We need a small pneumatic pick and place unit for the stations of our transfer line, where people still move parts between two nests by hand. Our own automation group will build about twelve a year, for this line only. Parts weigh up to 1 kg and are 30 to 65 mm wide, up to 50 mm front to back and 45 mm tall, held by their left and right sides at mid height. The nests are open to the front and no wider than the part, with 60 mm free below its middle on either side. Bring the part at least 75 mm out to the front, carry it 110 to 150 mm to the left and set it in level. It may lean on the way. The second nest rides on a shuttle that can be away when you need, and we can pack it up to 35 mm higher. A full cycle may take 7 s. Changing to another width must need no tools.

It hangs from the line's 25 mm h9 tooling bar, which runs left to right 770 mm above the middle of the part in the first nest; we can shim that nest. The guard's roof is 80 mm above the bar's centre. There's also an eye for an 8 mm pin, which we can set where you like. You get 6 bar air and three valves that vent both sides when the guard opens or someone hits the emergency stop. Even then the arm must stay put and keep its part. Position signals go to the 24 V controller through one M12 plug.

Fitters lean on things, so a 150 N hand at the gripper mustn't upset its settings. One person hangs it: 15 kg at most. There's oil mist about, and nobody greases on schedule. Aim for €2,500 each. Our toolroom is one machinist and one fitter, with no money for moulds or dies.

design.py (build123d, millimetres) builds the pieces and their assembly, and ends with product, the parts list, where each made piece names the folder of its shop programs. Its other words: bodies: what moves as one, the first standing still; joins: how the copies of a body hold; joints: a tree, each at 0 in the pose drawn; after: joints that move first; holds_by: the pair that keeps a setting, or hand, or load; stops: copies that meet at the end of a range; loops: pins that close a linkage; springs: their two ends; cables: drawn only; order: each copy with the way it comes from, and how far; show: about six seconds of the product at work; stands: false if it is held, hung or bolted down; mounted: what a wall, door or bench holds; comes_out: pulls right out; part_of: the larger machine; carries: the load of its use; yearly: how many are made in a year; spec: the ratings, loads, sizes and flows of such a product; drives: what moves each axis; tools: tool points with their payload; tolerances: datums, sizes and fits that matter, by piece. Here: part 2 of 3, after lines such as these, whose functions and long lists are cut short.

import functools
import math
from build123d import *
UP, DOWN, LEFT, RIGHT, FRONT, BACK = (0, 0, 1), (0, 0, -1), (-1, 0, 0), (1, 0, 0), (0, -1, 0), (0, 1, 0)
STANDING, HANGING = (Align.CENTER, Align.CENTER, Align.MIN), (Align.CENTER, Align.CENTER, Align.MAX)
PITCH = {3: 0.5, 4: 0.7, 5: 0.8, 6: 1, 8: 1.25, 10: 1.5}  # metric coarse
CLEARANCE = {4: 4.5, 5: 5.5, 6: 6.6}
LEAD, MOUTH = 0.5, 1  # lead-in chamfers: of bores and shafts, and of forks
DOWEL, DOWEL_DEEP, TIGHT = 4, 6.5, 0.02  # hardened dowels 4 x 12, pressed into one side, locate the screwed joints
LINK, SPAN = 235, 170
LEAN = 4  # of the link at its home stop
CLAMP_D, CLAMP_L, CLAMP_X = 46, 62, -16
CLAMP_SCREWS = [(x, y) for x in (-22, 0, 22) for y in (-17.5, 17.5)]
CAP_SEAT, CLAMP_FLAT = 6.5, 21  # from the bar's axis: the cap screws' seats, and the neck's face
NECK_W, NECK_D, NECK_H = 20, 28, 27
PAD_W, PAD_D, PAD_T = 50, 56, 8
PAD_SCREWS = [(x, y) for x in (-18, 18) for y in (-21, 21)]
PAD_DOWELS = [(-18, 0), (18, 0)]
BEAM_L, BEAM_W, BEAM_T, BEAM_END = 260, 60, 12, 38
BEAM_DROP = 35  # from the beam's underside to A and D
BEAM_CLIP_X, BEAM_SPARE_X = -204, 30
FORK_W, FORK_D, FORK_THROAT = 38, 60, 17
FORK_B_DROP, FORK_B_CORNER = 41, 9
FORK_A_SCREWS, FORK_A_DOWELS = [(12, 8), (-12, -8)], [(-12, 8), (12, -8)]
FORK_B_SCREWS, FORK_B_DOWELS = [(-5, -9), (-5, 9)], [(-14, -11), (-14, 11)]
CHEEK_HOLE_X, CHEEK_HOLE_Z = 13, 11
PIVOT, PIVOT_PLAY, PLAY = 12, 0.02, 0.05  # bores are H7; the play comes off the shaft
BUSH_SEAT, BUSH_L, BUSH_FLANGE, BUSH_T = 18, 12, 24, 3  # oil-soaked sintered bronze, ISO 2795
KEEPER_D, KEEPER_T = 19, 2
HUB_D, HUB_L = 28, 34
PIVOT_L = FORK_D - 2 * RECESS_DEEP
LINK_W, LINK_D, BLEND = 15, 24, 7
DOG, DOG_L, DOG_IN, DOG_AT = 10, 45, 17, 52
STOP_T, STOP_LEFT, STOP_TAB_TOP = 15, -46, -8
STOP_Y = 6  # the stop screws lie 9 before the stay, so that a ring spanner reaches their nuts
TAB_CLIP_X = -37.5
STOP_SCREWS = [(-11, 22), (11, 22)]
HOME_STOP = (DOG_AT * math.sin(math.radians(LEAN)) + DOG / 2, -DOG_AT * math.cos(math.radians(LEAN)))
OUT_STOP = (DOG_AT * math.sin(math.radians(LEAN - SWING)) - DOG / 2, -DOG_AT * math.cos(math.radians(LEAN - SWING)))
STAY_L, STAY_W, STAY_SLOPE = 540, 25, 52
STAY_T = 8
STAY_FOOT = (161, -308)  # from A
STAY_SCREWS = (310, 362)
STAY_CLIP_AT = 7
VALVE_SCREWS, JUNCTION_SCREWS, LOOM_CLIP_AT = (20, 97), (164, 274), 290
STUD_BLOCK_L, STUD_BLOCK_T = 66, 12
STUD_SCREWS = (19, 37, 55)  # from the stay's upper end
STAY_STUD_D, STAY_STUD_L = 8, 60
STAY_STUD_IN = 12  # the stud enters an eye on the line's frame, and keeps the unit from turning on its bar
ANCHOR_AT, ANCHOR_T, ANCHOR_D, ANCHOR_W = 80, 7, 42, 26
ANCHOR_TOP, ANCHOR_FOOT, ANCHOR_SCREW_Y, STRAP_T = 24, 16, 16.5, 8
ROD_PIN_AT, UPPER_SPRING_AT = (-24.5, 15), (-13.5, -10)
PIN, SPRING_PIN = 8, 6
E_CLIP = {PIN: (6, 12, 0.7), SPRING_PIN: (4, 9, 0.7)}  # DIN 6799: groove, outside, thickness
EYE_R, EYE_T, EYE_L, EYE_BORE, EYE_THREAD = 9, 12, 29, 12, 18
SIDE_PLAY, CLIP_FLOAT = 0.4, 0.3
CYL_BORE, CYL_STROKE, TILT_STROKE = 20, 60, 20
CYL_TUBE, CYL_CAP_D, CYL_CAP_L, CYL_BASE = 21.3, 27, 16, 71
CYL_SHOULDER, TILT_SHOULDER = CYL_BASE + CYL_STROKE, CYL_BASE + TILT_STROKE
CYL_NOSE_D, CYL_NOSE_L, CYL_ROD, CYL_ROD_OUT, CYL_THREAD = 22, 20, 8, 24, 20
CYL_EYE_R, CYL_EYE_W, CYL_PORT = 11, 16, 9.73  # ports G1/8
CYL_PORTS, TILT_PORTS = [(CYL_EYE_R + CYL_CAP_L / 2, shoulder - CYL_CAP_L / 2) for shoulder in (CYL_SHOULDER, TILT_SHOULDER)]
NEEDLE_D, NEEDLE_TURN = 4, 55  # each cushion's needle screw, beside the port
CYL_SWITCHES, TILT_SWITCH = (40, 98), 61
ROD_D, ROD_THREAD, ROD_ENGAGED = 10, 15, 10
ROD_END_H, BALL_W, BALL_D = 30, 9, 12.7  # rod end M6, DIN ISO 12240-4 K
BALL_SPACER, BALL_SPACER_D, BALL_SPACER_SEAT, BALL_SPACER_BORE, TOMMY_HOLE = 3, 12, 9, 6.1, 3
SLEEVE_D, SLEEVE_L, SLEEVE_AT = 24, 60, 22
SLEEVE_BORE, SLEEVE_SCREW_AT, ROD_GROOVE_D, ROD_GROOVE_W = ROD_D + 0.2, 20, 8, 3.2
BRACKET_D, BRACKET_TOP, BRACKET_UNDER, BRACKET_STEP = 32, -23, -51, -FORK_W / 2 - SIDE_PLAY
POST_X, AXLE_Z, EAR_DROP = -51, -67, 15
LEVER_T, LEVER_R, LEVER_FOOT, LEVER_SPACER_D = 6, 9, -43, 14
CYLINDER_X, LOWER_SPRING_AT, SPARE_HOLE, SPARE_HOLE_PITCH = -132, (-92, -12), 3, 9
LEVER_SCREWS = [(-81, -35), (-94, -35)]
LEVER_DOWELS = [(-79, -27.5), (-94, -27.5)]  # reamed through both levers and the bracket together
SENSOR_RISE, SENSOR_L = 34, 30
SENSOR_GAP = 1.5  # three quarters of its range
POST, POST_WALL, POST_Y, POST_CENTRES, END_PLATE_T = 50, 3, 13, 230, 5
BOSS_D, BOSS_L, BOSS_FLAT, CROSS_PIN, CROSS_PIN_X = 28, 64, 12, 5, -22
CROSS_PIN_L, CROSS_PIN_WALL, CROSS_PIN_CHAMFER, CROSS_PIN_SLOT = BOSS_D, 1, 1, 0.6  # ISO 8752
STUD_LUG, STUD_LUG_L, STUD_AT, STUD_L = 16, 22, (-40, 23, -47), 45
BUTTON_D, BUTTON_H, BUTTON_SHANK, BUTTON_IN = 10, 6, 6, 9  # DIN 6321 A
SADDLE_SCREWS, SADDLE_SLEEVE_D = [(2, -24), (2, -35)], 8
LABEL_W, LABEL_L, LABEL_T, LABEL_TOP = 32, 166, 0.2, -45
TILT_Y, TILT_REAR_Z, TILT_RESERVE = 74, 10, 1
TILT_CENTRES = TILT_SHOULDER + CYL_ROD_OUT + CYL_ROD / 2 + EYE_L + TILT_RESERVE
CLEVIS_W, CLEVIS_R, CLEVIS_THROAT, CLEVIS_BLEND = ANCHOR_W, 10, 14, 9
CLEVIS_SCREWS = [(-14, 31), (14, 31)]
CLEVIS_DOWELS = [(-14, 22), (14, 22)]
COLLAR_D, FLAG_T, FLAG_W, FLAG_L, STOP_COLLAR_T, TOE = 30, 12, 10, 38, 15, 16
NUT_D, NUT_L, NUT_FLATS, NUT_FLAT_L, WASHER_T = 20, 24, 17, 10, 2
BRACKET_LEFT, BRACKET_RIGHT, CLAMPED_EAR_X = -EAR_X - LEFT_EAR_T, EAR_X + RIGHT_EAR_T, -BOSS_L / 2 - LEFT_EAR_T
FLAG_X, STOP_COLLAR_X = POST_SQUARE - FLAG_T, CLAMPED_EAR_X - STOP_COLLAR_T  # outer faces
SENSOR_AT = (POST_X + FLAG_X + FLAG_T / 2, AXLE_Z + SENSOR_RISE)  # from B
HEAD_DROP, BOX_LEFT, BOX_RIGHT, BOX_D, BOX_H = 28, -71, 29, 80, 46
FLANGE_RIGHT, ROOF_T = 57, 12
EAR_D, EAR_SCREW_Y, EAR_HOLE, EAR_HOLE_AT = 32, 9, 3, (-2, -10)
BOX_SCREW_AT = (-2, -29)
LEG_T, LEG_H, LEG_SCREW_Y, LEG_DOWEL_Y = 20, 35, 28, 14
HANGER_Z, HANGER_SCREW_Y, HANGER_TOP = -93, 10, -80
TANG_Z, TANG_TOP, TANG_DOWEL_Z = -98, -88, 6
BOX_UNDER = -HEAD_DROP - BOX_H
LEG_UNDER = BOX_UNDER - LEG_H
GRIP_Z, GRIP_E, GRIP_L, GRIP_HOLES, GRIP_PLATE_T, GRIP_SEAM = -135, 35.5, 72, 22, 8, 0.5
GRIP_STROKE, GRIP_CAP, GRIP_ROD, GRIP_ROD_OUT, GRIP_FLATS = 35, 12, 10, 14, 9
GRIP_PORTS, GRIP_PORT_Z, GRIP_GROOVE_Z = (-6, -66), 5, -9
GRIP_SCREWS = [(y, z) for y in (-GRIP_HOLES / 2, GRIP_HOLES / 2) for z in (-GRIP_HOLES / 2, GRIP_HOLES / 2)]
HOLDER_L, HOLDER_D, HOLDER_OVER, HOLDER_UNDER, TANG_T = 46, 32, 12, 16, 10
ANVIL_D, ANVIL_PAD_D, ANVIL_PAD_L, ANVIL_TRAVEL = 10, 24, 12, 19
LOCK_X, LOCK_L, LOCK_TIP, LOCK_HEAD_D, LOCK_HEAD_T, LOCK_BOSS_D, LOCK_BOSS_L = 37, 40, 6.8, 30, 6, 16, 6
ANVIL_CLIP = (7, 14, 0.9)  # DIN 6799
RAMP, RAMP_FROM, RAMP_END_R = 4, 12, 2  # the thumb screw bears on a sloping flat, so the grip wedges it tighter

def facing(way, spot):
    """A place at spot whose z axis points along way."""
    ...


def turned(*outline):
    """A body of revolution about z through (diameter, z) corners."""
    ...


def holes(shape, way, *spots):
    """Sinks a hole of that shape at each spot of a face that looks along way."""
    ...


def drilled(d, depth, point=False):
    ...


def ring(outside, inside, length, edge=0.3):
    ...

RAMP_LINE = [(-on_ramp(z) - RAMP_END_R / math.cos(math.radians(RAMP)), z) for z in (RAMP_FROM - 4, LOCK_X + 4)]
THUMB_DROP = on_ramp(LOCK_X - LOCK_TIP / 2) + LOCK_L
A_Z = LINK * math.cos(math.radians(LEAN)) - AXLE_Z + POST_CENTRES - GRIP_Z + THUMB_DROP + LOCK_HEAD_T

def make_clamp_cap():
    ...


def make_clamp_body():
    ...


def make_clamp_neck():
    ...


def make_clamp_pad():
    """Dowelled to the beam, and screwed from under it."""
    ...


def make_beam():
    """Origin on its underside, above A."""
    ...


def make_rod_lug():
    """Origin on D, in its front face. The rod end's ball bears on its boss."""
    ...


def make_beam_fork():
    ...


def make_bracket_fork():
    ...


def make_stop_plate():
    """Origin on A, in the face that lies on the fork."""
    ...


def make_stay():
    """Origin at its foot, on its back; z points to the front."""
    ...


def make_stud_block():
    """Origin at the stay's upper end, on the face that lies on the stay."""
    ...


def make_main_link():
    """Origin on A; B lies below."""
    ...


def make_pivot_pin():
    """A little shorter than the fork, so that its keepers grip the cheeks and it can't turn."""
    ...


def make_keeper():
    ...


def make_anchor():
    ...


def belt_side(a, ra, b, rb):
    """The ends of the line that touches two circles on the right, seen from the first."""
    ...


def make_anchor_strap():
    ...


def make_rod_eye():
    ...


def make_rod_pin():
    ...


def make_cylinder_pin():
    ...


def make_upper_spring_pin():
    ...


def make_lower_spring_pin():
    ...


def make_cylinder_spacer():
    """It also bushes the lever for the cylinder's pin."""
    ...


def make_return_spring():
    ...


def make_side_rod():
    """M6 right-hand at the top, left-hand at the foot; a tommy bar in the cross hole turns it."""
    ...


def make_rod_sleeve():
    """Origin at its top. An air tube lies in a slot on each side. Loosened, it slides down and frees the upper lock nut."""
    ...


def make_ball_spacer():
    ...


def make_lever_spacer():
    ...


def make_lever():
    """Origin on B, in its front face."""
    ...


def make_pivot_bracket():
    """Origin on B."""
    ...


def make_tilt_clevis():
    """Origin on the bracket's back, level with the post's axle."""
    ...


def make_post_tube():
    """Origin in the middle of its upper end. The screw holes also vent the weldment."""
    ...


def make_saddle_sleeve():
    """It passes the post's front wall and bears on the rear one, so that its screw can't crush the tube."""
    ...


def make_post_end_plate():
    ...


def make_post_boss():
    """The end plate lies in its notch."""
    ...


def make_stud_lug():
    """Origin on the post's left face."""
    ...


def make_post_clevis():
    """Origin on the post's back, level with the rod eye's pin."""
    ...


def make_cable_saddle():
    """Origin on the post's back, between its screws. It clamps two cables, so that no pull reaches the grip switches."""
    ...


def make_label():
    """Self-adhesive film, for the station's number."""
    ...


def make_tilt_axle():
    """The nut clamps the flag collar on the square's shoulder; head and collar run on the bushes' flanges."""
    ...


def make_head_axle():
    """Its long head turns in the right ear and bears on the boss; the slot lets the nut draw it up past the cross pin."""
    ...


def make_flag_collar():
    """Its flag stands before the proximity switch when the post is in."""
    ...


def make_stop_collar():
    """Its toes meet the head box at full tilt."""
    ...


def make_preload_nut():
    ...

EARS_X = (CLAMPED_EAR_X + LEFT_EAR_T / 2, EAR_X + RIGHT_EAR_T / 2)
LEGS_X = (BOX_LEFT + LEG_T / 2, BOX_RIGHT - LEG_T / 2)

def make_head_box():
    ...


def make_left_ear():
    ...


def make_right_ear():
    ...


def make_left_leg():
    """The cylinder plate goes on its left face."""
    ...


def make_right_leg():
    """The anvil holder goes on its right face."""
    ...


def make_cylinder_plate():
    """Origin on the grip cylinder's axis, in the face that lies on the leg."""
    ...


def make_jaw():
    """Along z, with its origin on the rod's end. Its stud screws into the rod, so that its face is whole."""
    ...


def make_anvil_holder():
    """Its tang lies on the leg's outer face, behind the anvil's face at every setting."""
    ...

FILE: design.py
def make_anvil():
    """Along z, with its origin in the holder's left face when it is fully out."""
    d, face, (groove, _, clip) = ANVIL_D - PLAY, -ANVIL_TRAVEL - ANVIL_PAD_L, ANVIL_CLIP
    with BuildPart() as anvil:
        add(turned((0, face), (ANVIL_PAD_D - 2, face), (ANVIL_PAD_D, face + 1), (ANVIL_PAD_D, face + 4), (ANVIL_D + 3, -ANVIL_TRAVEL), (d, -ANVIL_TRAVEL),
                   (d, HOLDER_L + 3 - LEAD), (d - 2 * LEAD, HOLDER_L + 3), (0, HOLDER_L + 3)))
        with Locations((0, 0, HOLDER_L)):
            add(ring(ANVIL_D + 1, groove, clip + 0.1, 0), mode=Mode.SUBTRACT)
        with Locations((0, 0, -ANVIL_TRAVEL)):  # run-out for the grinding wheel
            add(ring(ANVIL_D + 1, ANVIL_D - 0.6, 1.5, 0), mode=Mode.SUBTRACT)
        with BuildSketch(Plane.XZ):
            SlotCenterPoint((Vector(RAMP_LINE[0]) + Vector(RAMP_LINE[1])) / 2, RAMP_LINE[1], 2 * RAMP_END_R)
        extrude(amount=ANVIL_D / 2, both=True, mode=Mode.SUBTRACT)
    return anvil.part


# ---------------------------------------------------------------- bought parts


def hex_socket(af, top, depth):
    with BuildSketch(Plane.XY.offset(top)) as socket:
        RegularPolygon(af / 2, 6, major_radius=False)
    extrude(socket.sketch, amount=-depth, mode=Mode.SUBTRACT)


def shank(m, length):
    return [(m, 0), (m, 0.6 - length), (m - 1.2, -length), (0, -length)]


@functools.cache
def socket_screw(m, length):
    """ISO 4762."""
    head, key = {4: (7, 3), 5: (8.5, 4), 6: (10, 5)}[m]
    with BuildPart() as screw:
        add(turned((0, m), (0.9 * head, m), (head, 0.9 * m), (head, 0), *shank(m, length)))
        hex_socket(key, m, 0.55 * m)
    return screw.part


@functools.cache
def button_screw(m, length):
    """ISO 7380."""
    head, high, key = {4: (7.6, 2.2, 2.5), 5: (9.5, 2.75, 3)}[m]
    with BuildPart() as screw:
        with BuildSketch(Plane.XZ):
            with BuildLine():
                Polyline((0.3 * head, high), (0, high), *[(d / 2, z) for d, z in reversed(shank(m, length))], (head / 2, 0), (head / 2, 0.15 * high))
                RadiusArc((head / 2, 0.15 * high), (0.3 * head, high), -0.6 * head)
            make_face()
        revolve(axis=Axis.Z)
        hex_socket(key, high, 0.6 * high)
    return screw.part


@functools.cache
def countersunk_screw(m, length):
    """ISO 10642."""
    with BuildPart() as screw:
        add(turned((0, 0), (2.24 * m, 0), (m, -0.62 * m), *shank(m, length)[1:]))
        hex_socket(m - 2, 0, 0.4 * m)
    return screw.part


@functools.cache
def set_screw(m, length):
    """ISO 4026."""
    with BuildPart() as screw:
        add(turned((0, 0), *shank(m, length)))
        hex_socket(m / 2, 0, min(0.4 * length, 0.6 * m))
    return screw.part


def hexagon(af, high):
    with BuildPart() as body:
        with BuildSketch():
            RegularPolygon(af / 2, 6, major_radius=False)
        extrude(amount=high)
        add(turned((0, 0), (af, 0), (1.2 * af, 0.06 * af), (1.2 * af, high - 0.06 * af), (af, high), (0, high)), mode=Mode.INTERSECT)
    return body.part


@functools.cache
def thin_nut(m):
    """ISO 4035."""
    with BuildPart() as nut:
        add(hexagon({6: 10, 8: 13}[m], m / 2))
        Cylinder(m / 2, m, mode=Mode.SUBTRACT)
    return nut.part


@functools.cache
def dowel(d, length):
    return turned((0, 0), (0.8 * d, 0), (d, 0.1 * d), (d, length - 0.1 * d), (0.8 * d, length), (0, length))


@functools.cache
def e_clip(groove, outside, thickness):
    """DIN 6799, open toward +x."""
    with BuildPart() as clip:
        with BuildSketch():
            Circle(outside / 2)
            Circle(groove / 2, mode=Mode.SUBTRACT)
            Rectangle(outside, 0.85 * groove, align=(Align.MIN, Align.CENTER), mode=Mode.SUBTRACT)
        extrude(amount=thickness)
    return clip.part


def make_pivot_bush():
    """Origin under its flange."""
    with BuildPart() as bush:
        Cylinder(BUSH_SEAT / 2, BUSH_L - BUSH_T, align=HANGING)
        Cylinder(BUSH_FLANGE / 2, BUSH_T, align=STANDING)
        Cylinder(PIVOT / 2, 2 * BUSH_L, mode=Mode.SUBTRACT)
        rims = bush.edges().filter_by(GeomType.CIRCLE).group_by(Axis.Z)
        chamfer(rims[0] + rims[-1], 0.4)
    return bush.part


def make_cross_pin():
    """ISO 8752, as driven in; its slot faces -y, and is turned into the line of the load."""
    with BuildPart() as pin:
        with Locations((0, 0, -CROSS_PIN_L / 2)):
            Cylinder(CROSS_PIN / 2, CROSS_PIN_L)
            chamfer(pin.edges().filter_by(GeomType.CIRCLE), CROSS_PIN_CHAMFER, 0.5 * CROSS_PIN_WALL)
            Cylinder(CROSS_PIN / 2 - CROSS_PIN_WALL, CROSS_PIN_L, mode=Mode.SUBTRACT)
        with Locations((0, -CROSS_PIN / 2, -CROSS_PIN_L / 2)):
            Box(CROSS_PIN_SLOT, CROSS_PIN, CROSS_PIN_L, mode=Mode.SUBTRACT)
    return pin.part


def make_rest_button():
    """Origin under its head."""
    return turned((0, -BUTTON_IN), (BUTTON_SHANK - 1, -BUTTON_IN), (BUTTON_SHANK, 1 - BUTTON_IN), (BUTTON_SHANK, 0), (BUTTON_D, 0),
                  (BUTTON_D, BUTTON_H - LEAD), (BUTTON_D - 2 * LEAD, BUTTON_H), (0, BUTTON_H))


def make_thumb_screw():
    with BuildPart() as screw:
        Cylinder(LOCK_HEAD_D / 2, LOCK_HEAD_T, align=STANDING)
        chamfer(screw.edges().filter_by(GeomType.CIRCLE), 0.7)
        with PolarLocations(LOCK_HEAD_D / 2, 36):  # straight knurl
            Box(0.8, 0.8, LOCK_HEAD_T, rotation=(0, 0, 45), align=STANDING, mode=Mode.SUBTRACT)
        add(turned((0, 0), *shank(8, LOCK_L)))
    return screw.part


def cylinder_body(shoulder, ports):
    """The ports face -y."""
    with BuildPart() as body:
        with Locations(*[(0, 0, z) for z in ports]):
            Cylinder(CYL_CAP_D / 2, CYL_CAP_L)
        chamfer(body.edges().filter_by(GeomType.CIRCLE), 0.5)
        with Locations((0, 0, ports[0])):
            Cylinder(CYL_TUBE / 2, ports[1] - ports[0], align=STANDING)
        with Locations((0, 0, shoulder)):
            Cylinder(CYL_NOSE_D / 2, CYL_NOSE_L, align=STANDING)
        chamfer(body.edges().group_by(Axis.Z)[-1], 0.9)
        with Locations(*[Pos(0, 0, z) * Rot(0, 0, NEEDLE_TURN) * facing(FRONT, (0, 1.5 - CYL_CAP_D / 2, 0)) for z in ports]):
            add(ring(NEEDLE_D, NEEDLE_D / 2, 3, 0))
        with BuildSketch(Plane.XZ):
            Circle(CYL_EYE_R)
            Rectangle(2 * CYL_EYE_R - 1, CYL_EYE_R, align=(Align.CENTER, Align.MIN))
            Circle(PIN / 2, mode=Mode.SUBTRACT)
        extrude(amount=CYL_EYE_W / 2, both=True)
        with Locations((0, 0, CYL_EYE_R + CYL_CAP_L)):
            Cylinder(CYL_BORE / 2, shoulder - CYL_EYE_R - 2 * CYL_CAP_L, align=STANDING, mode=Mode.SUBTRACT)
            Cylinder(CYL_ROD / 2 + 0.05, shoulder, align=STANDING, mode=Mode.SUBTRACT)
        holes(drilled(CYL_PORT, 6), FRONT, *[(0, -CYL_CAP_D / 2, z) for z in ports])
        for z, way in zip(ports, (DOWN, UP)):  # from each port to its side of the piston
            holes(drilled(2.5, CYL_CAP_L / 2 + 1), way, (0, -7.5, z))
    return body.part


def cylinder_rod(shoulder):
    """Fully in."""
    low, high, end = CYL_EYE_R + CYL_CAP_L, CYL_BASE - CYL_CAP_L, shoulder + CYL_ROD_OUT + CYL_THREAD
    return turned((0, low), (CYL_BORE - 0.1, low), (CYL_BORE - 0.1, high), (CYL_ROD, high), (CYL_ROD, end - 0.7), (CYL_ROD - 1.4, end), (0, end))


ELBOW_AXIS, ELBOW_REACH, ELBOW_IN = 10, 17, 10  # the tube's height over the seat, its mouth, and how far it goes in
SEAL_CORD, SEAL_GROOVE_D, SEAL_GROOVE_DEEP = 1, 7.4, 0.8  # an O-ring under each M5 elbow, squeezed by a fifth


@functools.cache
def flow_elbow(thread, tube):
    """A banjo elbow with a throttle screw; the tube goes in from +x."""
    af = 13 if thread > 5 else 8
    with BuildPart() as elbow:
        add(hexagon(af, 4))
        Cylinder(thread / 2, 4, align=HANGING)
        Cylinder(5, ELBOW_AXIS + 5.5, align=STANDING)
        Cylinder(2.5, ELBOW_AXIS + 9, align=STANDING)
        with BuildSketch(Plane.YZ):
            with Locations((0, ELBOW_AXIS)):
                Circle(tube / 2 + 1.8)
        extrude(amount=ELBOW_REACH)
        holes(drilled(tube + 0.2, ELBOW_IN), RIGHT, (ELBOW_REACH, 0, ELBOW_AXIS))
        holes(drilled(2.4, ELBOW_REACH), RIGHT, (ELBOW_REACH, 0, ELBOW_AXIS))
        holes(drilled(2.5, ELBOW_AXIS + 5.5), DOWN, (0, 0, -4))
        if thread == 5:
            add(ring(SEAL_GROOVE_D, thread, SEAL_GROOVE_DEEP, 0), mode=Mode.SUBTRACT)
    return elbow.part


BAND_SWITCH_H, BAND_SWITCH_W, BAND_SWITCH_L, BAND_W, BAND_T = 10, 10, 20, 7, 0.4
BAND_SWITCH_X = -(CYL_TUBE + BAND_SWITCH_H) / 2


def make_band_switch():
    """A reed switch that lies on the barrel; its lead leaves at either end."""
    with BuildPart() as switch:
        with Locations((BAND_SWITCH_X + 0.5, 0, 0)):
            Box(BAND_SWITCH_H + 1, BAND_SWITCH_W, BAND_SWITCH_L)
        Cylinder(CYL_TUBE / 2, BAND_SWITCH_L, mode=Mode.SUBTRACT)
    return switch.part


def make_switch_band():
    """Drawn tight round the barrel and over the switch."""
    back, half = BAND_SWITCH_X - BAND_SWITCH_H / 2, BAND_SWITCH_W / 2
    with BuildPart() as band:
        for grown, mode in ((BAND_T, Mode.ADD), (0, Mode.SUBTRACT)):
            with BuildSketch():
                Circle(CYL_TUBE / 2 + grown)
                side = belt_side((back - grown, -half - grown), 0, (0, 0), CYL_TUBE / 2 + grown)
                Polygon(*side, *[(x, -y) for x, y in reversed(side)], align=None)
            extrude(amount=BAND_W / 2, both=True, mode=mode)
    return band.part


def make_proximity_switch():
    """Its face lies on z = 0; the lead leaves at the top."""
    return turned((0, 0), (7, 0), (8, 0.5), (8, SENSOR_L), (5, SENSOR_L), (4, SENSOR_L + 3), (0, SENSOR_L + 3))


def make_rod_end_body():
    with BuildPart() as body:
        Cylinder(9, 6.75, rotation=(90, 0, 0))
        fillet(body.edges().filter_by(GeomType.CIRCLE), 1)
        with Locations((0, 0, -ROD_END_H)):
            Cylinder(ROD_D / 2, ROD_END_H - 7.7, align=STANDING)
            add(hexagon(11, 5))
        holes(drilled(6, 12), DOWN, (0, 0, -ROD_END_H))
        Sphere(BALL_D / 2 + 0.03, mode=Mode.SUBTRACT)
    return body.part


def make_rod_end_ball():
    with BuildPart() as ball:
        Sphere(BALL_D / 2)
        Box(BALL_D, BALL_W, BALL_D, mode=Mode.INTERSECT)
        Cylinder(6 / 2, BALL_W, rotation=(90, 0, 0), mode=Mode.SUBTRACT)
    return ball.part


GROOVE_W, GROOVE_DEEP, GROOVE_SWITCH_L, GROOVE_SWITCH_W = 4, 3.5, 22, 7
SWITCH_KNOB_D, SWITCH_KNOB_H = 10, 4  # the head of its clamp screw, which fingers can turn


def make_grip_cylinder_body():
    with BuildPart() as body:
        with BuildSketch(Plane.YZ) as section:
            Rectangle(GRIP_E, GRIP_E)
            chamfer(section.vertices(), 4)
            with Locations((-GRIP_E / 2, GRIP_GROOVE_Z), (GRIP_E / 2, GRIP_GROOVE_Z)):  # for the switches
                Rectangle(2 * GROOVE_DEEP, GROOVE_W, mode=Mode.SUBTRACT)
        extrude(amount=-GRIP_L)
        with BuildSketch(*[Plane.YZ.offset(x) for x in (-GRIP_CAP, GRIP_CAP - GRIP_L)]) as seams:  # of the end caps
            Rectangle(2 * GRIP_E, 2 * GRIP_E)
            with BuildSketch(mode=Mode.SUBTRACT) as core:
                Rectangle(GRIP_E - 2 * GRIP_SEAM, GRIP_E - 2 * GRIP_SEAM)
                chamfer(core.vertices(), 4)
        extrude(seams.sketch, amount=GRIP_SEAM / 2, both=True, mode=Mode.SUBTRACT)
        holes(drilled(GRIP_ROD + 0.1, GRIP_CAP), RIGHT, (0, 0, 0))
        holes(drilled(CYL_BORE, GRIP_L - 2 * GRIP_CAP), RIGHT, (-GRIP_CAP, 0, 0))
        holes(drilled(5, 10), RIGHT, *[(0, y, z) for y, z in GRIP_SCREWS])
        holes(drilled(5, 10), LEFT, *[(-GRIP_L, y, z) for y, z in GRIP_SCREWS])
        for x, way in zip(GRIP_PORTS, (RIGHT, LEFT)):  # each port, and its way to the piston
            holes(drilled(5, 4.5), FRONT, (x, -GRIP_E / 2, GRIP_PORT_Z))
            holes(drilled(2.5, 12.5), FRONT, (x, -GRIP_E / 2, GRIP_PORT_Z))
            holes(drilled(2.4, 7), way, (x, -6.5, GRIP_PORT_Z))
    return body.part


def make_grip_cylinder_rod():
    """Fully in."""
    with BuildPart() as rod:
        with BuildSketch(Plane.YZ.offset(GRIP_CAP - GRIP_L)):
            Circle(CYL_BORE / 2 - 0.05)
        extrude(amount=GRIP_L - 2 * GRIP_CAP - GRIP_STROKE)
        with BuildSketch(Plane.YZ.offset(GRIP_CAP - GRIP_L)):
            Circle(GRIP_ROD / 2)
        extrude(amount=GRIP_ROD_OUT + GRIP_L - GRIP_CAP)
        with Locations((GRIP_ROD_OUT, 0, 0)), GridLocations(1, GRIP_FLATS + GRIP_ROD, 1, 2):
            Box(5, GRIP_ROD, GRIP_ROD, align=(Align.MAX, Align.CENTER, Align.CENTER), mode=Mode.SUBTRACT)
        holes(drilled(6, 12), RIGHT, (GRIP_ROD_OUT, 0, 0))
    return rod.part


def make_groove_switch():
    """Stands on the groove's floor, along x; its lead leaves toward +x."""
    with BuildPart() as switch:
        Box(GROOVE_SWITCH_L, GROOVE_W, GROOVE_DEEP, align=STANDING)
        with Locations((0, 0, GROOVE_DEEP)):
            Box(GROOVE_SWITCH_L, GROOVE_SWITCH_W, GROOVE_SWITCH_W, align=STANDING)
        chamfer(switch.faces().sort_by(Axis.Z)[-1].edges(), 0.6)
        with Locations(((SWITCH_KNOB_D - GROOVE_SWITCH_L) / 2, 0, GROOVE_DEEP + GROOVE_SWITCH_W)):
            Cylinder(SWITCH_KNOB_D / 2, SWITCH_KNOB_H, align=STANDING)
            with PolarLocations(SWITCH_KNOB_D / 2, 24):  # straight knurl
                Box(0.6, 0.6, SWITCH_KNOB_H, rotation=(0, 0, 45), align=STANDING, mode=Mode.SUBTRACT)
    return switch.part


COUPLING_L, COUPLING_D, COUPLING_NUT_L = 64, 14, 14


def make_coupling_body():
    """A moulded M12 plug and socket, mated."""
    half = [(8, COUPLING_L / 2), (10, 21), (COUPLING_D, 19), (COUPLING_D, COUPLING_NUT_L / 2), (10, COUPLING_NUT_L / 2)]
    return turned(*half, *[(d, -z) for d, z in reversed(half)], (3.1, -COUPLING_L / 2), (3.1, 0), (6.1, 0), (6.1, COUPLING_L / 2))


def make_coupling_nut():
    return ring(COUPLING_D + 1, 10, COUPLING_NUT_L, 0.8)


CLIP_T, CLIP_TAB, CLIP_WASHER_T = 1.2, 8, 0.8
TUBE_CLIP, STAY_CLIP, LOOM_CLIP, CABLE_CLIP = 8, 4, 10, 13  # each closes on what runs through it


def p_clip(d):
    """Its screw stands on the origin, and the lines run along y."""
    reach = d / 2 + CLIP_TAB
    with BuildPart() as clip:
        with BuildSketch(Plane.XZ):
            with Locations((-reach, d / 2 + CLIP_T)):
                Circle(d / 2 + CLIP_T)
            with Locations((-reach, 0)):
                Rectangle(reach + 5, 2 * CLIP_T, align=Align.MIN)
            with Locations((-reach, d / 2 + CLIP_T)):
                Circle(d / 2, mode=Mode.SUBTRACT)
        extrude(amount=5, both=True)
        holes(drilled(4.4, 2 * CLIP_T), UP, (0, 0, 2 * CLIP_T))
    return clip.part


@functools.cache
def cable_tie(bundle):
    """Closed round the z axis, with its tail cut off."""
    with BuildPart() as tie:
        Cylinder(bundle / 2 + 1.2, 3.6)
        with Locations((0, bundle / 2 + 2.3, 0)):
            Box(6.4, 4.4, 6.2)
        Cylinder(bundle / 2, 7, mode=Mode.SUBTRACT)
    return tie.part


TIED_R, TIED_TURNS, TIED_AT, COUPLING_TIE_AT = (CYL_CAP_D + COUPLING_D) / 2, (150, 106), 139, 136
TIED_SPOTS = [(TIED_R * math.cos(math.radians(a)), TIED_R * math.sin(math.radians(a))) for a in TIED_TURNS]


def make_coupling_tie():
    """Drawn tight round the cylinder's nose and two couplings' nuts, so that no pull reaches the switches' leads."""
    rounds = [((0, 0), CYL_NOSE_D / 2), *[(at, COUPLING_D / 2 + 0.5) for at in reversed(TIED_SPOTS)]]
    with BuildPart() as tie:
        for grown, mode in ((1.2, Mode.ADD), (0, Mode.SUBTRACT)):
            with BuildSketch():
                for at, r in rounds:
                    with Locations(at):
                        Circle(r + grown)
                Polygon(*[p for (a, ra), (b, rb) in zip(rounds, rounds[1:] + rounds[:1]) for p in belt_side(a, ra + grown, b, rb + grown)], align=None)
            extrude(amount=1.8, both=True, mode=mode)
        with Locations((0, -CYL_NOSE_D / 2 - 2.3, 0)):
            Box(6.4, 4.4, 6.2)
    return tie.part


def flag_label(cable, length):
    """Wrapped round a cable along z."""
    with BuildPart() as tag:
        with BuildSketch():
            Circle(cable / 2 + 0.5)
            Rectangle(length, 0.6, align=(Align.MIN, Align.CENTER))
            Circle(cable / 2, mode=Mode.SUBTRACT)
        extrude(amount=7, both=True)
    return tag.part


WRAP_D, WRAP_L = 9.6, 50
VALVE_H, VALVE_WAYS = 18, [(31 + 11 * k, 6 if k == 1 else 4) for k in range(6)]  # place along the stay, tube


def make_holding_valve():
    """Origin at the stay's foot, on its back. Three pairs of push-in ways run across it, each pair with a bleed button."""
    first, last = VALVE_SCREWS
    with BuildPart() as block:
        with Locations(((first + last) / 2, 0, 0)):
            Box(last - first + 10, STAY_W - 1, VALVE_H, align=HANGING)
        with Locations(*[((a + b) / 2, 0, -VALVE_H) for (a, _), (b, _) in zip(VALVE_WAYS[::2], VALVE_WAYS[1::2])]):
            Cylinder(3, 2, align=HANGING)
        for x, tube in VALVE_WAYS:
            holes(drilled(tube + 0.2, STAY_W), FRONT, (x, -STAY_W / 2, -VALVE_H / 2))
        holes(drilled(CLEARANCE[4], VALVE_H), UP, (first, 0, 0), (last, 0, 0))
    return block.part


JUNCTION_H, JUNCTION_SOCKETS, JUNCTION_MAIN, PLUG_L = 14, [176 + 14 * k for k in range(6)], 262, 22


def make_junction_box():
    """Origin at the stay's foot, on its back: six M8 sockets, and an M12 one for the line's controller."""
    first, last = JUNCTION_SCREWS
    with BuildPart() as box:
        with BuildSketch():
            with Locations(((first + last) / 2, 0)):
                RectangleRounded(last - first + 10, STAY_W - 1, 4)
        extrude(amount=-JUNCTION_H)
        with Locations((JUNCTION_MAIN, 0, -JUNCTION_H)):
            Cylinder(6, 10, align=HANGING)
        holes(drilled(8.5, 9), DOWN, (JUNCTION_MAIN, 0, -JUNCTION_H - 10))
        holes(drilled(8, 6), DOWN, *[(x, 0, -JUNCTION_H) for x in JUNCTION_SOCKETS])
        holes(drilled(CLEARANCE[4], JUNCTION_H), UP, (first, 0, 0), (last, 0, 0))
    return box.part


def make_sensor_plug():
    return turned((0, -5), (8, -5), (8, 0), (10, 0), (10, 14), (7.5, PLUG_L), (0, PLUG_L))


# ---------------------------------------------------------------- where the links stand


def spot(place, x=0, y=0, z=0):
    return tuple(round(v, 4) for v in (place * Pos(x, y, z)).position)


def way_of(place, way):
    return tuple(round(b - a, 4) for a, b in zip(spot(place), spot(place, *way)))


def aimed(start, end):
    """A place at start, turned about y until its z axis points at end."""
    return Pos(start) * Rot(0, math.degrees(math.atan2(end[0] - start[0], end[2] - start[2])), 0)


AT_A = Pos(0, 0, A_Z)
AT_D = AT_A * Pos(-SPAN, 0, 0)
AT_BEAM = AT_A * Pos(0, 0, BEAM_DROP)
AT_PAD = AT_BEAM * Pos(CLAMP_X, 0, BEAM_T)
AT_CLAMP = AT_PAD * Pos(0, 0, PAD_T + NECK_H + CLAMP_FLAT)
AT_STOP = AT_A * Pos(0, FORK_D / 2, 0)
AT_STAY = AT_STOP * Pos(STAY_FOOT[0], STOP_T + STAY_T, STAY_FOOT[1]) * Rot(90, 0, 180 - STAY_SLOPE)
AT_LINK = AT_A * Rot(0, -LEAN, 0)
AT_ANCHOR = AT_LINK * Pos(-LINK_W / 2, 0, -ANCHOR_AT)
AT_B = Pos((AT_LINK * Pos(0, 0, -LINK)).position)
AT_C = AT_B * Pos(-SPAN, 0, 0)
LEVER_Y = BRACKET_D / 2 + LEVER_T
ROD_Y = -LEVER_Y - BALL_SPACER - BALL_W / 2
AT_ROD = AT_D * Pos(0, ROD_Y, 0) * Rot(0, -LEAN, 0)
REAR_PIN, ROD_PIN = spot(AT_B, CYLINDER_X), spot(AT_ANCHOR, ROD_PIN_AT[0], 0, ROD_PIN_AT[1])
AT_CYLINDER = aimed(REAR_PIN, ROD_PIN)
CYL_RESERVE = math.dist(REAR_PIN, ROD_PIN) - (CYL_SHOULDER + CYL_ROD_OUT + CYL_ROD / 2 + EYE_L)  # the home stop acts this far before the piston bottoms
AT_EYE = AT_CYLINDER * Pos(0, 0, math.dist(REAR_PIN, ROD_PIN))
LOWER_HOOK, UPPER_HOOK = spot(AT_B, LOWER_SPRING_AT[0], 0, LOWER_SPRING_AT[1]), spot(AT_ANCHOR, UPPER_SPRING_AT[0], 0, UPPER_SPRING_AT[1])
SPRING_FITTED = round(math.dist(LOWER_HOOK, UPPER_HOOK) - SPRING_PIN, 1)
AT_SPRING = aimed(LOWER_HOOK, UPPER_HOOK) * Pos(0, 0, SPRING_PIN / 2)
AT_POST = AT_B * Pos(POST_X, 0, AXLE_Z)
AT_HEAD = AT_POST * Pos(0, 0, -POST_CENTRES)
AT_TILT = AT_POST * Plane((0, TILT_Y, TILT_REAR_Z), x_dir=BACK, z_dir=DOWN).location  # the tilt cylinder, with its ports to the left
AT_TILT_EYE = AT_TILT * Pos(0, 0, TILT_CENTRES)
TILT_PINS, EYES = [AT_TILT, AT_TILT_EYE], [AT_EYE, AT_TILT_EYE]
AT_SADDLE = AT_POST * Pos(SADDLE_SCREWS[0][0], POST_Y + POST / 2, (SADDLE_SCREWS[0][1] + SADDLE_SCREWS[1][1]) / 2)
AT_SENSOR = AT_B * facing(FRONT, (SENSOR_AT[0], -FLAG_W / 2 - SENSOR_GAP, SENSOR_AT[1]))
AT_GRIP = AT_HEAD * Pos(BOX_LEFT - GRIP_PLATE_T, 0, GRIP_Z)
AT_HOLDER = AT_HEAD * Pos(BOX_RIGHT + TANG_T, 0, GRIP_Z)
ALONG_X = Plane((0, 0, 0), x_dir=UP, z_dir=RIGHT).location  # lays a piece's z along x, with its own x up
AXLES = [AT_POST * ALONG_X, AT_HEAD * ALONG_X]
AT_BEAM_CLIP = AT_BEAM * Plane((BEAM_CLIP_X, -BEAM_W / 2, BEAM_T / 2), x_dir=RIGHT, z_dir=FRONT).location
AT_STAY_CLIP = AT_STAY * Pos(STAY_CLIP_AT, 0, STAY_T)
AT_LOOM_CLIP = Plane(spot(AT_STAY, LOOM_CLIP_AT), x_dir=RIGHT, z_dir=BACK).location
AT_TAB_CLIP = AT_STOP * Pos(TAB_CLIP_X, STOP_T / 2, STOP_TAB_TOP)
CLIPS = [AT_BEAM_CLIP, AT_STAY_CLIP, AT_LOOM_CLIP, AT_TAB_CLIP]
SWING_ELBOWS = [AT_CYLINDER * Plane((0, -CYL_CAP_D / 2, z), x_dir=way, z_dir=FRONT).location for z, way in zip(CYL_PORTS, ((-0.8, 0, 0.6), LEFT))]
TILT_ELBOWS = [AT_TILT * Plane((0, -CYL_CAP_D / 2, z), x_dir=way, z_dir=FRONT).location for z, way in zip(TILT_PORTS, (DOWN, (-0.6, 0, -0.8)))]
GRIP_ELBOWS = [AT_GRIP * Plane((x, -GRIP_E / 2, GRIP_PORT_Z), x_dir=way, z_dir=FRONT).location for x, way in zip(GRIP_PORTS, ((0.26, 0, 0.97), UP))]
BAND_SWITCHES = [*[AT_CYLINDER * Pos(0, 0, z) * Rot(0, 0, turn) for z, turn in zip(CYL_SWITCHES, (0, -135))], AT_TILT * Pos(0, 0, TILT_SWITCH) * Rot(0, 0, 90)]
GROOVE_SWITCHES = [AT_GRIP * Plane((x, way[1] * (GRIP_E / 2 - GROOVE_DEEP), GRIP_GROOVE_Z), x_dir=RIGHT, z_dir=way).location for x, way in ((-19, FRONT), (-53, BACK))]
SENSOR_PLUGS = [AT_STAY * facing(DOWN, (x, 0, -JUNCTION_H)) for x in JUNCTION_SOCKETS]
COUPLINGS = [AT_B * Pos(-164, 22, 86), *[AT_CYLINDER * Pos(x, y, TIED_AT) for x, y in TIED_SPOTS]]
TAGS = [Pos(-139, 22, 630) * Rot(0, 24, 0), COUPLINGS[2] * Pos(0, 0, COUPLING_L / 2 + 8)]
AT_LEAD_TAG = COUPLINGS[0] * Pos(0, 0, -COUPLING_L / 2 - 8) * Rot(0, 0, 180)
AT_WRAP = Pos(-214, -50, 686) * Rot(0, 164, 0)
AT_LOOP_TIE = Pos(228, 83, 594) * Rot(0, 16, 0)
AT_LACING, COIL_BUNDLE, COIL_BACK = Pos(62, 85, 374) * Rot(0, 62, 180), 44, 24
SIDES = (FRONT, BACK)


if __name__ == "__main__":
    pin, bush, keeper, lever, rod_pin, rod_eye = make_pivot_pin(), make_pivot_bush(), make_keeper(), make_lever(), make_rod_pin(), make_rod_eye()
    end_plate, boss, nut, cross_pin, saddle_sleeve = make_post_end_plate(), make_post_boss(), make_preload_nut(), make_cross_pin(), make_saddle_sleeve()
    rod_end, ball, ball_spacer, cylinder_spacer = make_rod_end_body(), make_rod_end_ball(), make_ball_spacer(), make_cylinder_spacer()
    band_switch, band, groove_switch, plug = make_band_switch(), make_switch_band(), make_groove_switch(), make_sensor_plug()
    short_dowel, coupling, coupling_nut = dowel(DOWEL, 12), make_coupling_body(), make_coupling_nut()
    assembly = Compound(children=[
        AT_BEAM * make_beam(),  # Beam-1
        AT_D * Pos(0, -LEVER_Y, 0) * make_rod_lug(),  # Rod lug-1
        AT_PAD * make_clamp_pad(),  # Clamp pad-1
        AT_PAD * Pos(0, 0, PAD_T) * make_clamp_neck(),  # Clamp neck-1
        AT_CLAMP * make_clamp_body(),  # Clamp body-1
        AT_CLAMP * make_clamp_cap(),  # Clamp cap-1
        *[AT_BEAM * facing(DOWN, (CLAMP_X + x, y, 6.5)) * socket_screw(6, 16) for x, y in PAD_SCREWS],  # Pad screw
        *[AT_PAD * Pos(x, y, -6) * short_dowel for x, y in PAD_DOWELS],  # Pad dowel
        *[AT_CLAMP * Pos(x, y, CAP_SEAT) * socket_screw(5, 16) for x, y in CLAMP_SCREWS],  # Cap screw
        AT_A * make_beam_fork(),  # Beam fork-1
        *[AT_A * facing(DOWN, (x, y, FORK_THROAT + 6.5)) * socket_screw(6, 20) for x, y in FORK_A_SCREWS],  # Beam fork screw
        *[AT_BEAM * Pos(x, y, -6) * short_dowel for x, y in FORK_A_DOWELS],  # Beam dowel
        AT_STOP * make_stop_plate(),  # Stop plate-1
        *[AT_STOP * facing(BACK, (x, -6, CHEEK_HOLE_Z)) * short_dowel for x in (-CHEEK_HOLE_X, CHEEK_HOLE_X)],  # Stop plate dowel
        *[AT_STOP * facing(BACK, (x, STOP_T, z)) * socket_screw(6, 25) for x, z in STOP_SCREWS],  # Stop plate screw
        AT_STOP * facing(RIGHT, (HOME_STOP[0] + 16, STOP_Y, HOME_STOP[1])) * socket_screw(6, 16),  # Home stop screw-1
        AT_STOP * facing(LEFT, (OUT_STOP[0] - 25, STOP_Y, OUT_STOP[1])) * socket_screw(6, 25),  # Out stop screw-1
        *[AT_STOP * Plane((x, STOP_Y, z), x_dir=UP, z_dir=way).location * thin_nut(6) for x, z, way in ((FORK_W / 2, HOME_STOP[1], RIGHT), (STOP_LEFT, OUT_STOP[1], LEFT))],  # Stop lock nut
        AT_STAY * make_stay(),  # Stay-1
        *[AT_STAY * facing(DOWN, (x, 0, 0)) * countersunk_screw(6, 20) for x in STAY_SCREWS],  # Stay screw
        AT_STAY * Pos(STAY_L, 0, 0) * make_stud_block(),  # Stud block-1
        *[AT_STAY * Pos(STAY_L - x, 0, STAY_T) * countersunk_screw(5, 16) for x in STUD_SCREWS],  # Stud block screw
        AT_STAY * facing(RIGHT, (STAY_L - STAY_STUD_IN, 0, -STUD_BLOCK_T / 2)) * dowel(STAY_STUD_D, STAY_STUD_L),  # Stay stud-1
        AT_STAY * make_holding_valve(),  # Holding valve-1
        AT_STAY * make_junction_box(),  # Junction box-1
        *[AT_STAY * facing(DOWN, (x, 0, -VALVE_H)) * socket_screw(4, 25) for x in VALVE_SCREWS],  # Valve screw
        *[AT_STAY * facing(DOWN, (x, 0, -JUNCTION_H)) * socket_screw(4, 20) for x in JUNCTION_SCREWS],  # Junction screw
        *[at * plug for at in SENSOR_PLUGS],  # Sensor plug
        *[at * coupling for at in COUPLINGS],  # Coupling
        *[at * Pos(0, 0, -COUPLING_NUT_L / 2) * coupling_nut for at in COUPLINGS],  # Coupling nut
        AT_CYLINDER * Pos(0, 0, COUPLING_TIE_AT) * make_coupling_tie(),  # Coupling tie-1
        *[at * flag_label(6, 20) for at in TAGS],  # Cable tag
        AT_LEAD_TAG * flag_label(3, 12),  # Lead tag-1
        AT_WRAP * ring(WRAP_D, TUBE_CLIP, WRAP_L, 0),  # Tube wrap-1
        AT_WRAP * Pos(0, 0, 2) * Rot(0, 0, 180) * cable_tie(WRAP_D),  # Wrap tie-1
        *[AT_LOOP_TIE * Pos(0, 0, z) * cable_tie(13) for z in (-6, 6)],  # Loop tie
        AT_BEAM_CLIP * p_clip(TUBE_CLIP),  # Tube clip-1
        AT_STAY_CLIP * p_clip(STAY_CLIP),  # Stay clip-1
        AT_LOOM_CLIP * p_clip(LOOM_CLIP),  # Loom clip-1
        AT_TAB_CLIP * p_clip(CABLE_CLIP),  # Cable clip-1
        *[at * Pos(0, 0, 2 * CLIP_T) * ring(9, 4.3, CLIP_WASHER_T, 0) for at in CLIPS],  # Clip washer
        *[at * Pos(0, 0, 2 * CLIP_T + CLIP_WASHER_T) * button_screw(4, 10) for at in CLIPS],  # Clip screw
        *[at * facing(BACK, (0, 0, 0)) * pin for at in (AT_A, AT_B)],  # Pivot pin
        *[at * facing(way, (0, way[1] * PIVOT_L / 2, 0)) * keeper for at in (AT_A, AT_B) for way in SIDES],  # Keeper
        *[at * facing(way, (0, way[1] * (PIVOT_L / 2 + KEEPER_T), 0)) * button_screw(5, 10) for at in (AT_A, AT_B) for way in SIDES],  # Keeper screw
        AT_LINK * make_main_link(),  # Main link-1
        *[at * facing(way, (0, way[1] * HUB_L / 2, 0)) * bush for at in (AT_A, AT_B) for way in SIDES],  # Pivot bush
        AT_LINK * facing(BACK, (0, LINK_D / 2 - DOG_IN, -DOG_AT)) * dowel(DOG, DOG_L),  # Stop dog-1
        AT_ANCHOR * make_anchor(),  # Anchor-1
        AT_ANCHOR * facing(RIGHT, (-6, 0, 0)) * short_dowel,  # Anchor dowel-1
        AT_ANCHOR * Pos(LINK_W, 0, 0) * ALONG_X * make_anchor_strap(),  # Anchor strap-1
        *[AT_ANCHOR * facing(RIGHT, (LINK_W + STRAP_T, y, 0)) * socket_screw(5, 30) for y in (-ANCHOR_SCREW_Y, ANCHOR_SCREW_Y)],  # Anchor screw

        facing(BACK, ROD_PIN) * rod_pin,  # Rod pin-1
        *[at * facing(BACK, (0, 0, 0)) * rod_pin for at in TILT_PINS],  # Rod pin
        facing(BACK, REAR_PIN) * make_cylinder_pin(),  # Cylinder pin-1
        facing(BACK, UPPER_HOOK) * make_upper_spring_pin(),  # Upper spring pin-1
        facing(BACK, LOWER_HOOK) * make_lower_spring_pin(),  # Lower spring pin-1
        *[Plane((x, way[1] * (y + CLIP_FLOAT), z), x_dir=DOWN, z_dir=way).location * e_clip(*E_CLIP[PIN]) for (x, _, z), y in ((ROD_PIN, ANCHOR_W / 2), (REAR_PIN, LEVER_Y)) for way in SIDES],  # Pin clip
        *[at * Plane((0, way[1] * (CLEVIS_W / 2 + CLIP_FLOAT), 0), x_dir=LEFT, z_dir=way).location * e_clip(*E_CLIP[PIN]) for at in TILT_PINS for way in SIDES],  # Pin clip
        *[Plane((x, way[1] * (y + CLIP_FLOAT), z), x_dir=DOWN, z_dir=way).location * e_clip(*E_CLIP[SPRING_PIN]) for (x, _, z), y in ((UPPER_HOOK, ANCHOR_W / 2), (LOWER_HOOK, LEVER_Y)) for way in SIDES],  # Spring pin clip
        AT_SPRING * make_return_spring(),  # Return spring-1
        AT_CYLINDER * cylinder_body(CYL_SHOULDER, CYL_PORTS),  # Swing cylinder body-1
        AT_CYLINDER * Pos(0, 0, CYL_RESERVE) * cylinder_rod(CYL_SHOULDER),  # Swing cylinder rod-1
        AT_TILT * cylinder_body(TILT_SHOULDER, TILT_PORTS),  # Tilt cylinder body-1
        AT_TILT * Pos(0, 0, TILT_RESERVE) * cylinder_rod(TILT_SHOULDER),  # Tilt cylinder rod-1
        *[Pos(REAR_PIN) * facing(way, (0, -way[1] * BRACKET_D / 2, 0)) * cylinder_spacer for way in (BACK, FRONT)],  # Cylinder spacer
        *[at * rod_eye for at in EYES],  # Rod eye
        *[at * facing(BACK, (0, -EYE_T / 2, 0)) * ring(EYE_BORE, PIN, EYE_T) for at in EYES],  # Rod eye bush
        *[at * Pos(0, 0, -EYE_L - CYL_ROD / 2) * thin_nut(8) for at in EYES],  # Rod eye nut
        *[at * flow_elbow(CYL_PORT, 4) for at in SWING_ELBOWS],  # Swing elbow
        *[at * flow_elbow(CYL_PORT, 4) for at in TILT_ELBOWS],  # Tilt elbow
        *[at * band_switch for at in BAND_SWITCHES[:2]],  # Swing switch
        BAND_SWITCHES[2] * band_switch,  # Tilt switch-1
        *[at * band for at in BAND_SWITCHES],  # Switch band
        AT_ROD * Pos(0, 0, -LINK / 2) * make_side_rod(),  # Side rod-1
        AT_ROD * rod_end,  # Upper rod end-1
        AT_ROD * Pos(0, 0, -LINK) * Rot(0, 180, 0) * rod_end,  # Lower rod end-1
        AT_ROD * ball,  # Upper rod end ball-1
        AT_ROD * Pos(0, 0, -LINK) * ball,  # Lower rod end ball-1
        AT_ROD * facing(DOWN, (0, 0, -ROD_END_H)) * thin_nut(6),  # Upper rod nut-1
        AT_ROD * Pos(0, 0, ROD_END_H - LINK) * thin_nut(6),  # Lower rod nut-1
        AT_ROD * Pos(0, 0, -SLEEVE_AT) * make_rod_sleeve(),  # Rod sleeve-1
        AT_ROD * facing(BACK, (0, SLEEVE_D / 2, -SLEEVE_AT - SLEEVE_SCREW_AT)) * set_screw(3, 8),  # Sleeve screw-1
        *[AT_ROD * Pos(0, 0, -SLEEVE_AT - z) * cable_tie(SLEEVE_D) for z in (4.5, SLEEVE_L - 4.5)],  # Sleeve tie
        *[AT_C * facing(way, (0, way[1] * LEVER_Y, 0)) * ball_spacer for way in SIDES],  # Ball spacer
        AT_D * facing(FRONT, (0, ROD_Y - BALL_W / 2, 0)) * socket_screw(6, 20),  # Upper ball screw-1
        AT_C * facing(FRONT, (0, ROD_Y - BALL_W / 2, 0)) * socket_screw(6, 30),  # Lower ball screw-1
        AT_B * make_pivot_bracket(),  # Pivot bracket-1
        AT_B * make_bracket_fork(),  # Bracket fork-1
        *[AT_B * Pos(x, y, -FORK_THROAT - 6.5) * socket_screw(6, 30) for x, y in FORK_B_SCREWS],  # Bracket fork screw
        *[AT_B * Pos(x, y, -FORK_B_DROP - 6) * short_dowel for x, y in FORK_B_DOWELS],  # Bracket dowel
        *[AT_B * Pos(0, y, 0) * lever for y in (-LEVER_Y, BRACKET_D / 2)],  # Lever
        *[AT_B * facing(way, (x, way[1] * (BRACKET_D / 2 - 6), z)) * short_dowel for x, z in LEVER_DOWELS for way in SIDES],  # Lever dowel
        *[AT_B * facing(way, (x, way[1] * LEVER_Y, z)) * socket_screw(5, 16) for way in SIDES for x, z in LEVER_SCREWS],  # Lever screw
        AT_C * facing(BACK, (0, 0, 0)) * make_lever_spacer(),  # Lever spacer-1
        AT_C * facing(BACK, (0, LEVER_Y + BALL_SPACER, 0)) * socket_screw(6, 20),  # Lever spacer screw-1
        AT_SENSOR * make_proximity_switch(),  # Proximity switch-1
        AT_SENSOR * Pos(0, 0, LEVER_Y - FLAG_W / 2 - SENSOR_GAP) * thin_nut(8),  # Switch nut-1
        *[AT_POST * facing(way, (x, 0, 0)) * bush for way, x in ((LEFT, BRACKET_LEFT), (RIGHT, BRACKET_RIGHT))],  # Pivot bush
        AT_POST * facing(DOWN, (*STUD_AT[:2], -EAR_DROP)) * make_rest_button(),  # Rest button-1
        AT_POST * Pos(0, BRACKET_D / 2, 0) * make_tilt_clevis(),  # Tilt clevis-1
        *[AT_POST * facing(BACK, (x, BRACKET_D / 2 - 6, z)) * short_dowel for x, z in CLEVIS_DOWELS],  # Clevis dowel
        *[AT_POST * facing(FRONT, (x, 5.5 - BRACKET_D / 2, z)) * socket_screw(5, 35) for x, z in CLEVIS_SCREWS],  # Clevis screw
        AT_POST * Pos(0, POST_Y, -BOSS_FLAT - END_PLATE_T) * make_post_tube(),  # Post tube-1
        *[at * Pos(0, POST_Y, z) * end_plate for at, z in ((AT_POST, -BOSS_FLAT - END_PLATE_T), (AT_HEAD, BOSS_FLAT))],  # Post end plate
        *[at * boss for at in (AT_POST, AT_HEAD * Rot(180, 0, 0))],  # Post boss
        AT_POST * Pos(-POST / 2, STUD_AT[1], STUD_AT[2]) * make_stud_lug(),  # Stud lug-1
        AT_POST * Pos(0, POST_Y + POST / 2, TILT_REAR_Z - TILT_CENTRES) * make_post_clevis(),  # Post clevis-1
        AT_POST * facing(DOWN, (STUD_AT[0], STUD_AT[1], -EAR_DROP - BUTTON_H - STUD_L)) * set_screw(6, STUD_L),  # Post stop stud-1
        AT_POST * facing(DOWN, (STUD_AT[0], STUD_AT[1], STUD_AT[2] - STUD_LUG / 2)) * thin_nut(6),  # Stud nut-1
        AT_SADDLE * make_cable_saddle(),  # Cable saddle-1
        *[AT_POST * facing(BACK, (x, POST_Y - POST / 2, z)) * saddle_sleeve for x, z in SADDLE_SCREWS],  # Saddle sleeve
        *[AT_POST * facing(FRONT, (x, POST_Y - POST / 2, z)) * socket_screw(4, 60) for x, z in SADDLE_SCREWS],  # Saddle screw
        AT_POST * Pos(0, POST_Y - POST / 2, LABEL_TOP - LABEL_L / 2) * Rot(90, 0, 0) * make_label(),  # Label-1
        AXLES[0] * make_tilt_axle(),  # Tilt axle-1
        AXLES[1] * make_head_axle(),  # Head axle-1
        *[at * Plane((CROSS_PIN_X, -BOSS_D / 2, 0), x_dir=RIGHT, z_dir=FRONT).location * cross_pin for at in (AT_POST, AT_HEAD)],  # Cross pin
        AXLES[0] * Pos(0, 0, FLAG_X) * make_flag_collar(),  # Flag collar-1
        AXLES[1] * Pos(0, 0, STOP_COLLAR_X) * make_stop_collar(),  # Stop collar-1
        *[at * Pos(0, 0, x - WASHER_T) * ring(NUT_D, 10.5, WASHER_T, 0) for at, x in zip(AXLES, (FLAG_X, STOP_COLLAR_X))],  # Axle washer
        *[at * Pos(0, 0, x - WASHER_T) * Rot(180, 0, 90) * nut for at, x in zip(AXLES, (FLAG_X, STOP_COLLAR_X))],  # Preload nut
        AT_HEAD * make_head_box(),  # Head box-1
        AT_HEAD * Pos(*BOX_SCREW_AT, -HEAD_DROP) * button_screw(5, 10),  # Box screw-1
        AT_HEAD * Pos(EARS_X[0], 0, 0) * make_left_ear(),  # Left ear-1
        AT_HEAD * Pos(EARS_X[1], 0, 0) * make_right_ear(),  # Right ear-1
        *[AT_HEAD * Pos(x, 0, -HEAD_DROP - 6) * short_dowel for x in EARS_X],  # Ear dowel
        *[AT_HEAD * facing(DOWN, (x, y, 5.5 - HEAD_DROP - ROOF_T)) * socket_screw(5, 16) for x in EARS_X for y in (-EAR_SCREW_Y, EAR_SCREW_Y)],  # Ear screw
        AT_HEAD * Pos(LEGS_X[0], 0, BOX_UNDER) * make_left_leg(),  # Left leg-1
        AT_HEAD * Pos(LEGS_X[1], 0, BOX_UNDER) * make_right_leg(),  # Right leg-1
        *[AT_HEAD * Pos(x, y, BOX_UNDER - 6) * short_dowel for x in LEGS_X for y in (-LEG_DOWEL_Y, LEG_DOWEL_Y)],  # Leg dowel
        *[AT_HEAD * facing(DOWN, (x, y, LEG_UNDER + 6.5)) * socket_screw(6, 40) for x in LEGS_X for y in (-LEG_SCREW_Y, LEG_SCREW_Y)],  # Leg screw
        AT_HEAD * facing(RIGHT, (BOX_LEFT - 6, 0, HANGER_Z)) * short_dowel,  # Cylinder plate dowel-1
        *[AT_HEAD * facing(RIGHT, (BOX_RIGHT - 6, 0, TANG_Z + z)) * short_dowel for z in (-TANG_DOWEL_Z, TANG_DOWEL_Z)],  # Holder dowel
        AT_HEAD * Pos(BOX_LEFT, 0, GRIP_Z) * make_cylinder_plate(),  # Cylinder plate-1
        *[AT_HEAD * facing(LEFT, (BOX_LEFT - GRIP_PLATE_T, y, HANGER_Z)) * socket_screw(5, 20) for y in (-HANGER_SCREW_Y, HANGER_SCREW_Y)],  # Cylinder plate screw
        AT_GRIP * make_grip_cylinder_body(),  # Grip cylinder body-1
        AT_GRIP * make_grip_cylinder_rod(),  # Grip cylinder rod-1
        *[AT_GRIP * facing(RIGHT, (GRIP_PLATE_T, y, z)) * countersunk_screw(5, 16) for y, z in GRIP_SCREWS],  # Grip cylinder screw
        GRIP_ELBOWS[0] * flow_elbow(5, 6),  # Opening elbow-1
        GRIP_ELBOWS[1] * flow_elbow(5, 4),  # Closing elbow-1
        *[at * Pos(0, 0, SEAL_GROOVE_DEEP / 2) * Torus((5 + SEAL_CORD) / 2, SEAL_CORD / 2) for at in GRIP_ELBOWS],  # Elbow seal
        *[at * groove_switch for at in GROOVE_SWITCHES],  # Grip switch
        AT_GRIP * Pos(GRIP_ROD_OUT, 0, 0) * ALONG_X * make_jaw(),  # Jaw-1
        AT_HOLDER * make_anvil_holder(),  # Anvil holder-1
        *[AT_HEAD * facing(RIGHT, (BOX_RIGHT + TANG_T - 5.5, y, TANG_Z)) * socket_screw(5, 16) for y in (-HANGER_SCREW_Y, HANGER_SCREW_Y)],  # Holder screw
        AT_HOLDER * ALONG_X * make_anvil(),  # Anvil-1
        AT_HOLDER * Pos(HOLDER_L, 0, 0) * ALONG_X * e_clip(*ANVIL_CLIP),  # Anvil clip-1
        AT_HOLDER * facing(DOWN, (LOCK_X, 0, -THUMB_DROP)) * make_thumb_screw(),  # Thumb screw-1
    ])


def copies(name, *numbers):
    return [f"{name}-{n}" for n in numbers or (1,)]


def made(material, finish, *names, **more):
    return {name: {"folder": name.lower().replace(" ", "_"), "material": material, "finish": finish, **more} for name in names}


def standard(size, *names, finish="blackened steel"):
    return {name: {"bought": size, "finish": finish} for name in names}


def unit(name, sold_as, material, finish, grams, *threads, **more):
    return {name: {"bought": sold_as, "material": material, "finish": finish, "grams": grams, "threads": list(threads), **more}}


def hardened_dowel(d, length, *names):
    grams = round(0.00785 * math.pi * d * d / 4 * length, 1)
    return {name: {"bought": f"hardened dowel pin {d} m6 x {length}, steel, ISO 8734", "material": "hardened steel", "finish": "steel", "grams": grams} for name in names}


def male(d, start, end, pitch=None, **more):
    return {"male": True, "d": d, "pitch": pitch or PITCH[d], "from": start, "to": end, **more}


def female(d, start, end, pitch=None, **more):
    return {**male(d, start, end, pitch, **more), "male": False}


def put(names, way=None, travel=30, **more):
    return {"put": names, "from": way, "travel": travel, **more} if way else {"put": names, **more}


def from_both_sides(name, *front, travel=30):
    """Pairs of copies: each front one, and the next from behind."""
    return [put(copies(name, *front), FRONT, travel), put(copies(name, *[n + 1 for n in front]), BACK, travel)]


def tilt_hinge(n, axle_name, collar_name):
    """The axle goes in up to its shoulder, and is pinned; then its collar and nut."""
    return [
        put(copies(axle_name), RIGHT, 145),
        put(copies("Cross pin", n), FRONT),
        put(copies(collar_name), LEFT, 40),
        put(copies("Axle washer", n), LEFT),
        put(copies("Preload nut", n), LEFT),
    ]


def lever_group(name, n, inward, outward):
    return {"group": name, "steps": [put(copies("Lever", n)), put(copies("Cylinder spacer", n), inward), put(copies("Ball spacer", n), outward)]}


def cylinder_pieces(name, sold_as, shoulder, ports, body_grams, rod_grams):
    return {
        **unit(f"{name} body", sold_as, "stainless steel 304 and aluminium", "stainless steel", body_grams,
               *[female(CYL_PORT, (0, -CYL_CAP_D / 2, z), (0, 6 - CYL_CAP_D / 2, z), 0.907) for z in ports]),
        **unit(f"{name} rod", sold_as, "stainless steel", "chrome", rod_grams, male(CYL_ROD, (0, 0, shoulder + CYL_ROD_OUT), (0, 0, shoulder + CYL_ROD_OUT + CYL_THREAD))),
    }


def on(body, *points):
    """Points of a line's free run, which move with that body."""
    return [[body, point, None] for point in points]


def held(body, place, point, way):
    """A point where a fitting, slot or clip gives a line its direction."""
    return [[body, spot(place, *point), way_of(place, way)]]


def line(d, *runs):
    """A black polyurethane tube or cable; between its fittings it runs on smoothly."""
    through = [list(station) for run in runs for station in run]
    for before, station, after in zip(through, through[1:], through[2:]):
        a, b = Vector(station[1]) - Vector(before[1]), Vector(after[1]) - Vector(station[1])
        station[2] = station[2] or tuple(round(v, 3) for v in (a * b.length / a.length + b * a.length / b.length).normalized())
    return {"d": d, "finish": "black plastic", "through": through}


def from_elbow(body, place):
    return held(body, place, (ELBOW_REACH - 4, 0, ELBOW_AXIS), RIGHT) + held(body, place, (ELBOW_REACH + 1, 0, ELBOW_AXIS), RIGHT)


def from_groove_switch(n):
    return held("head", GROOVE_SWITCHES[n], (GROOVE_SWITCH_L / 2, 0, GROOVE_DEEP + GROOVE_SWITCH_W / 2), RIGHT)
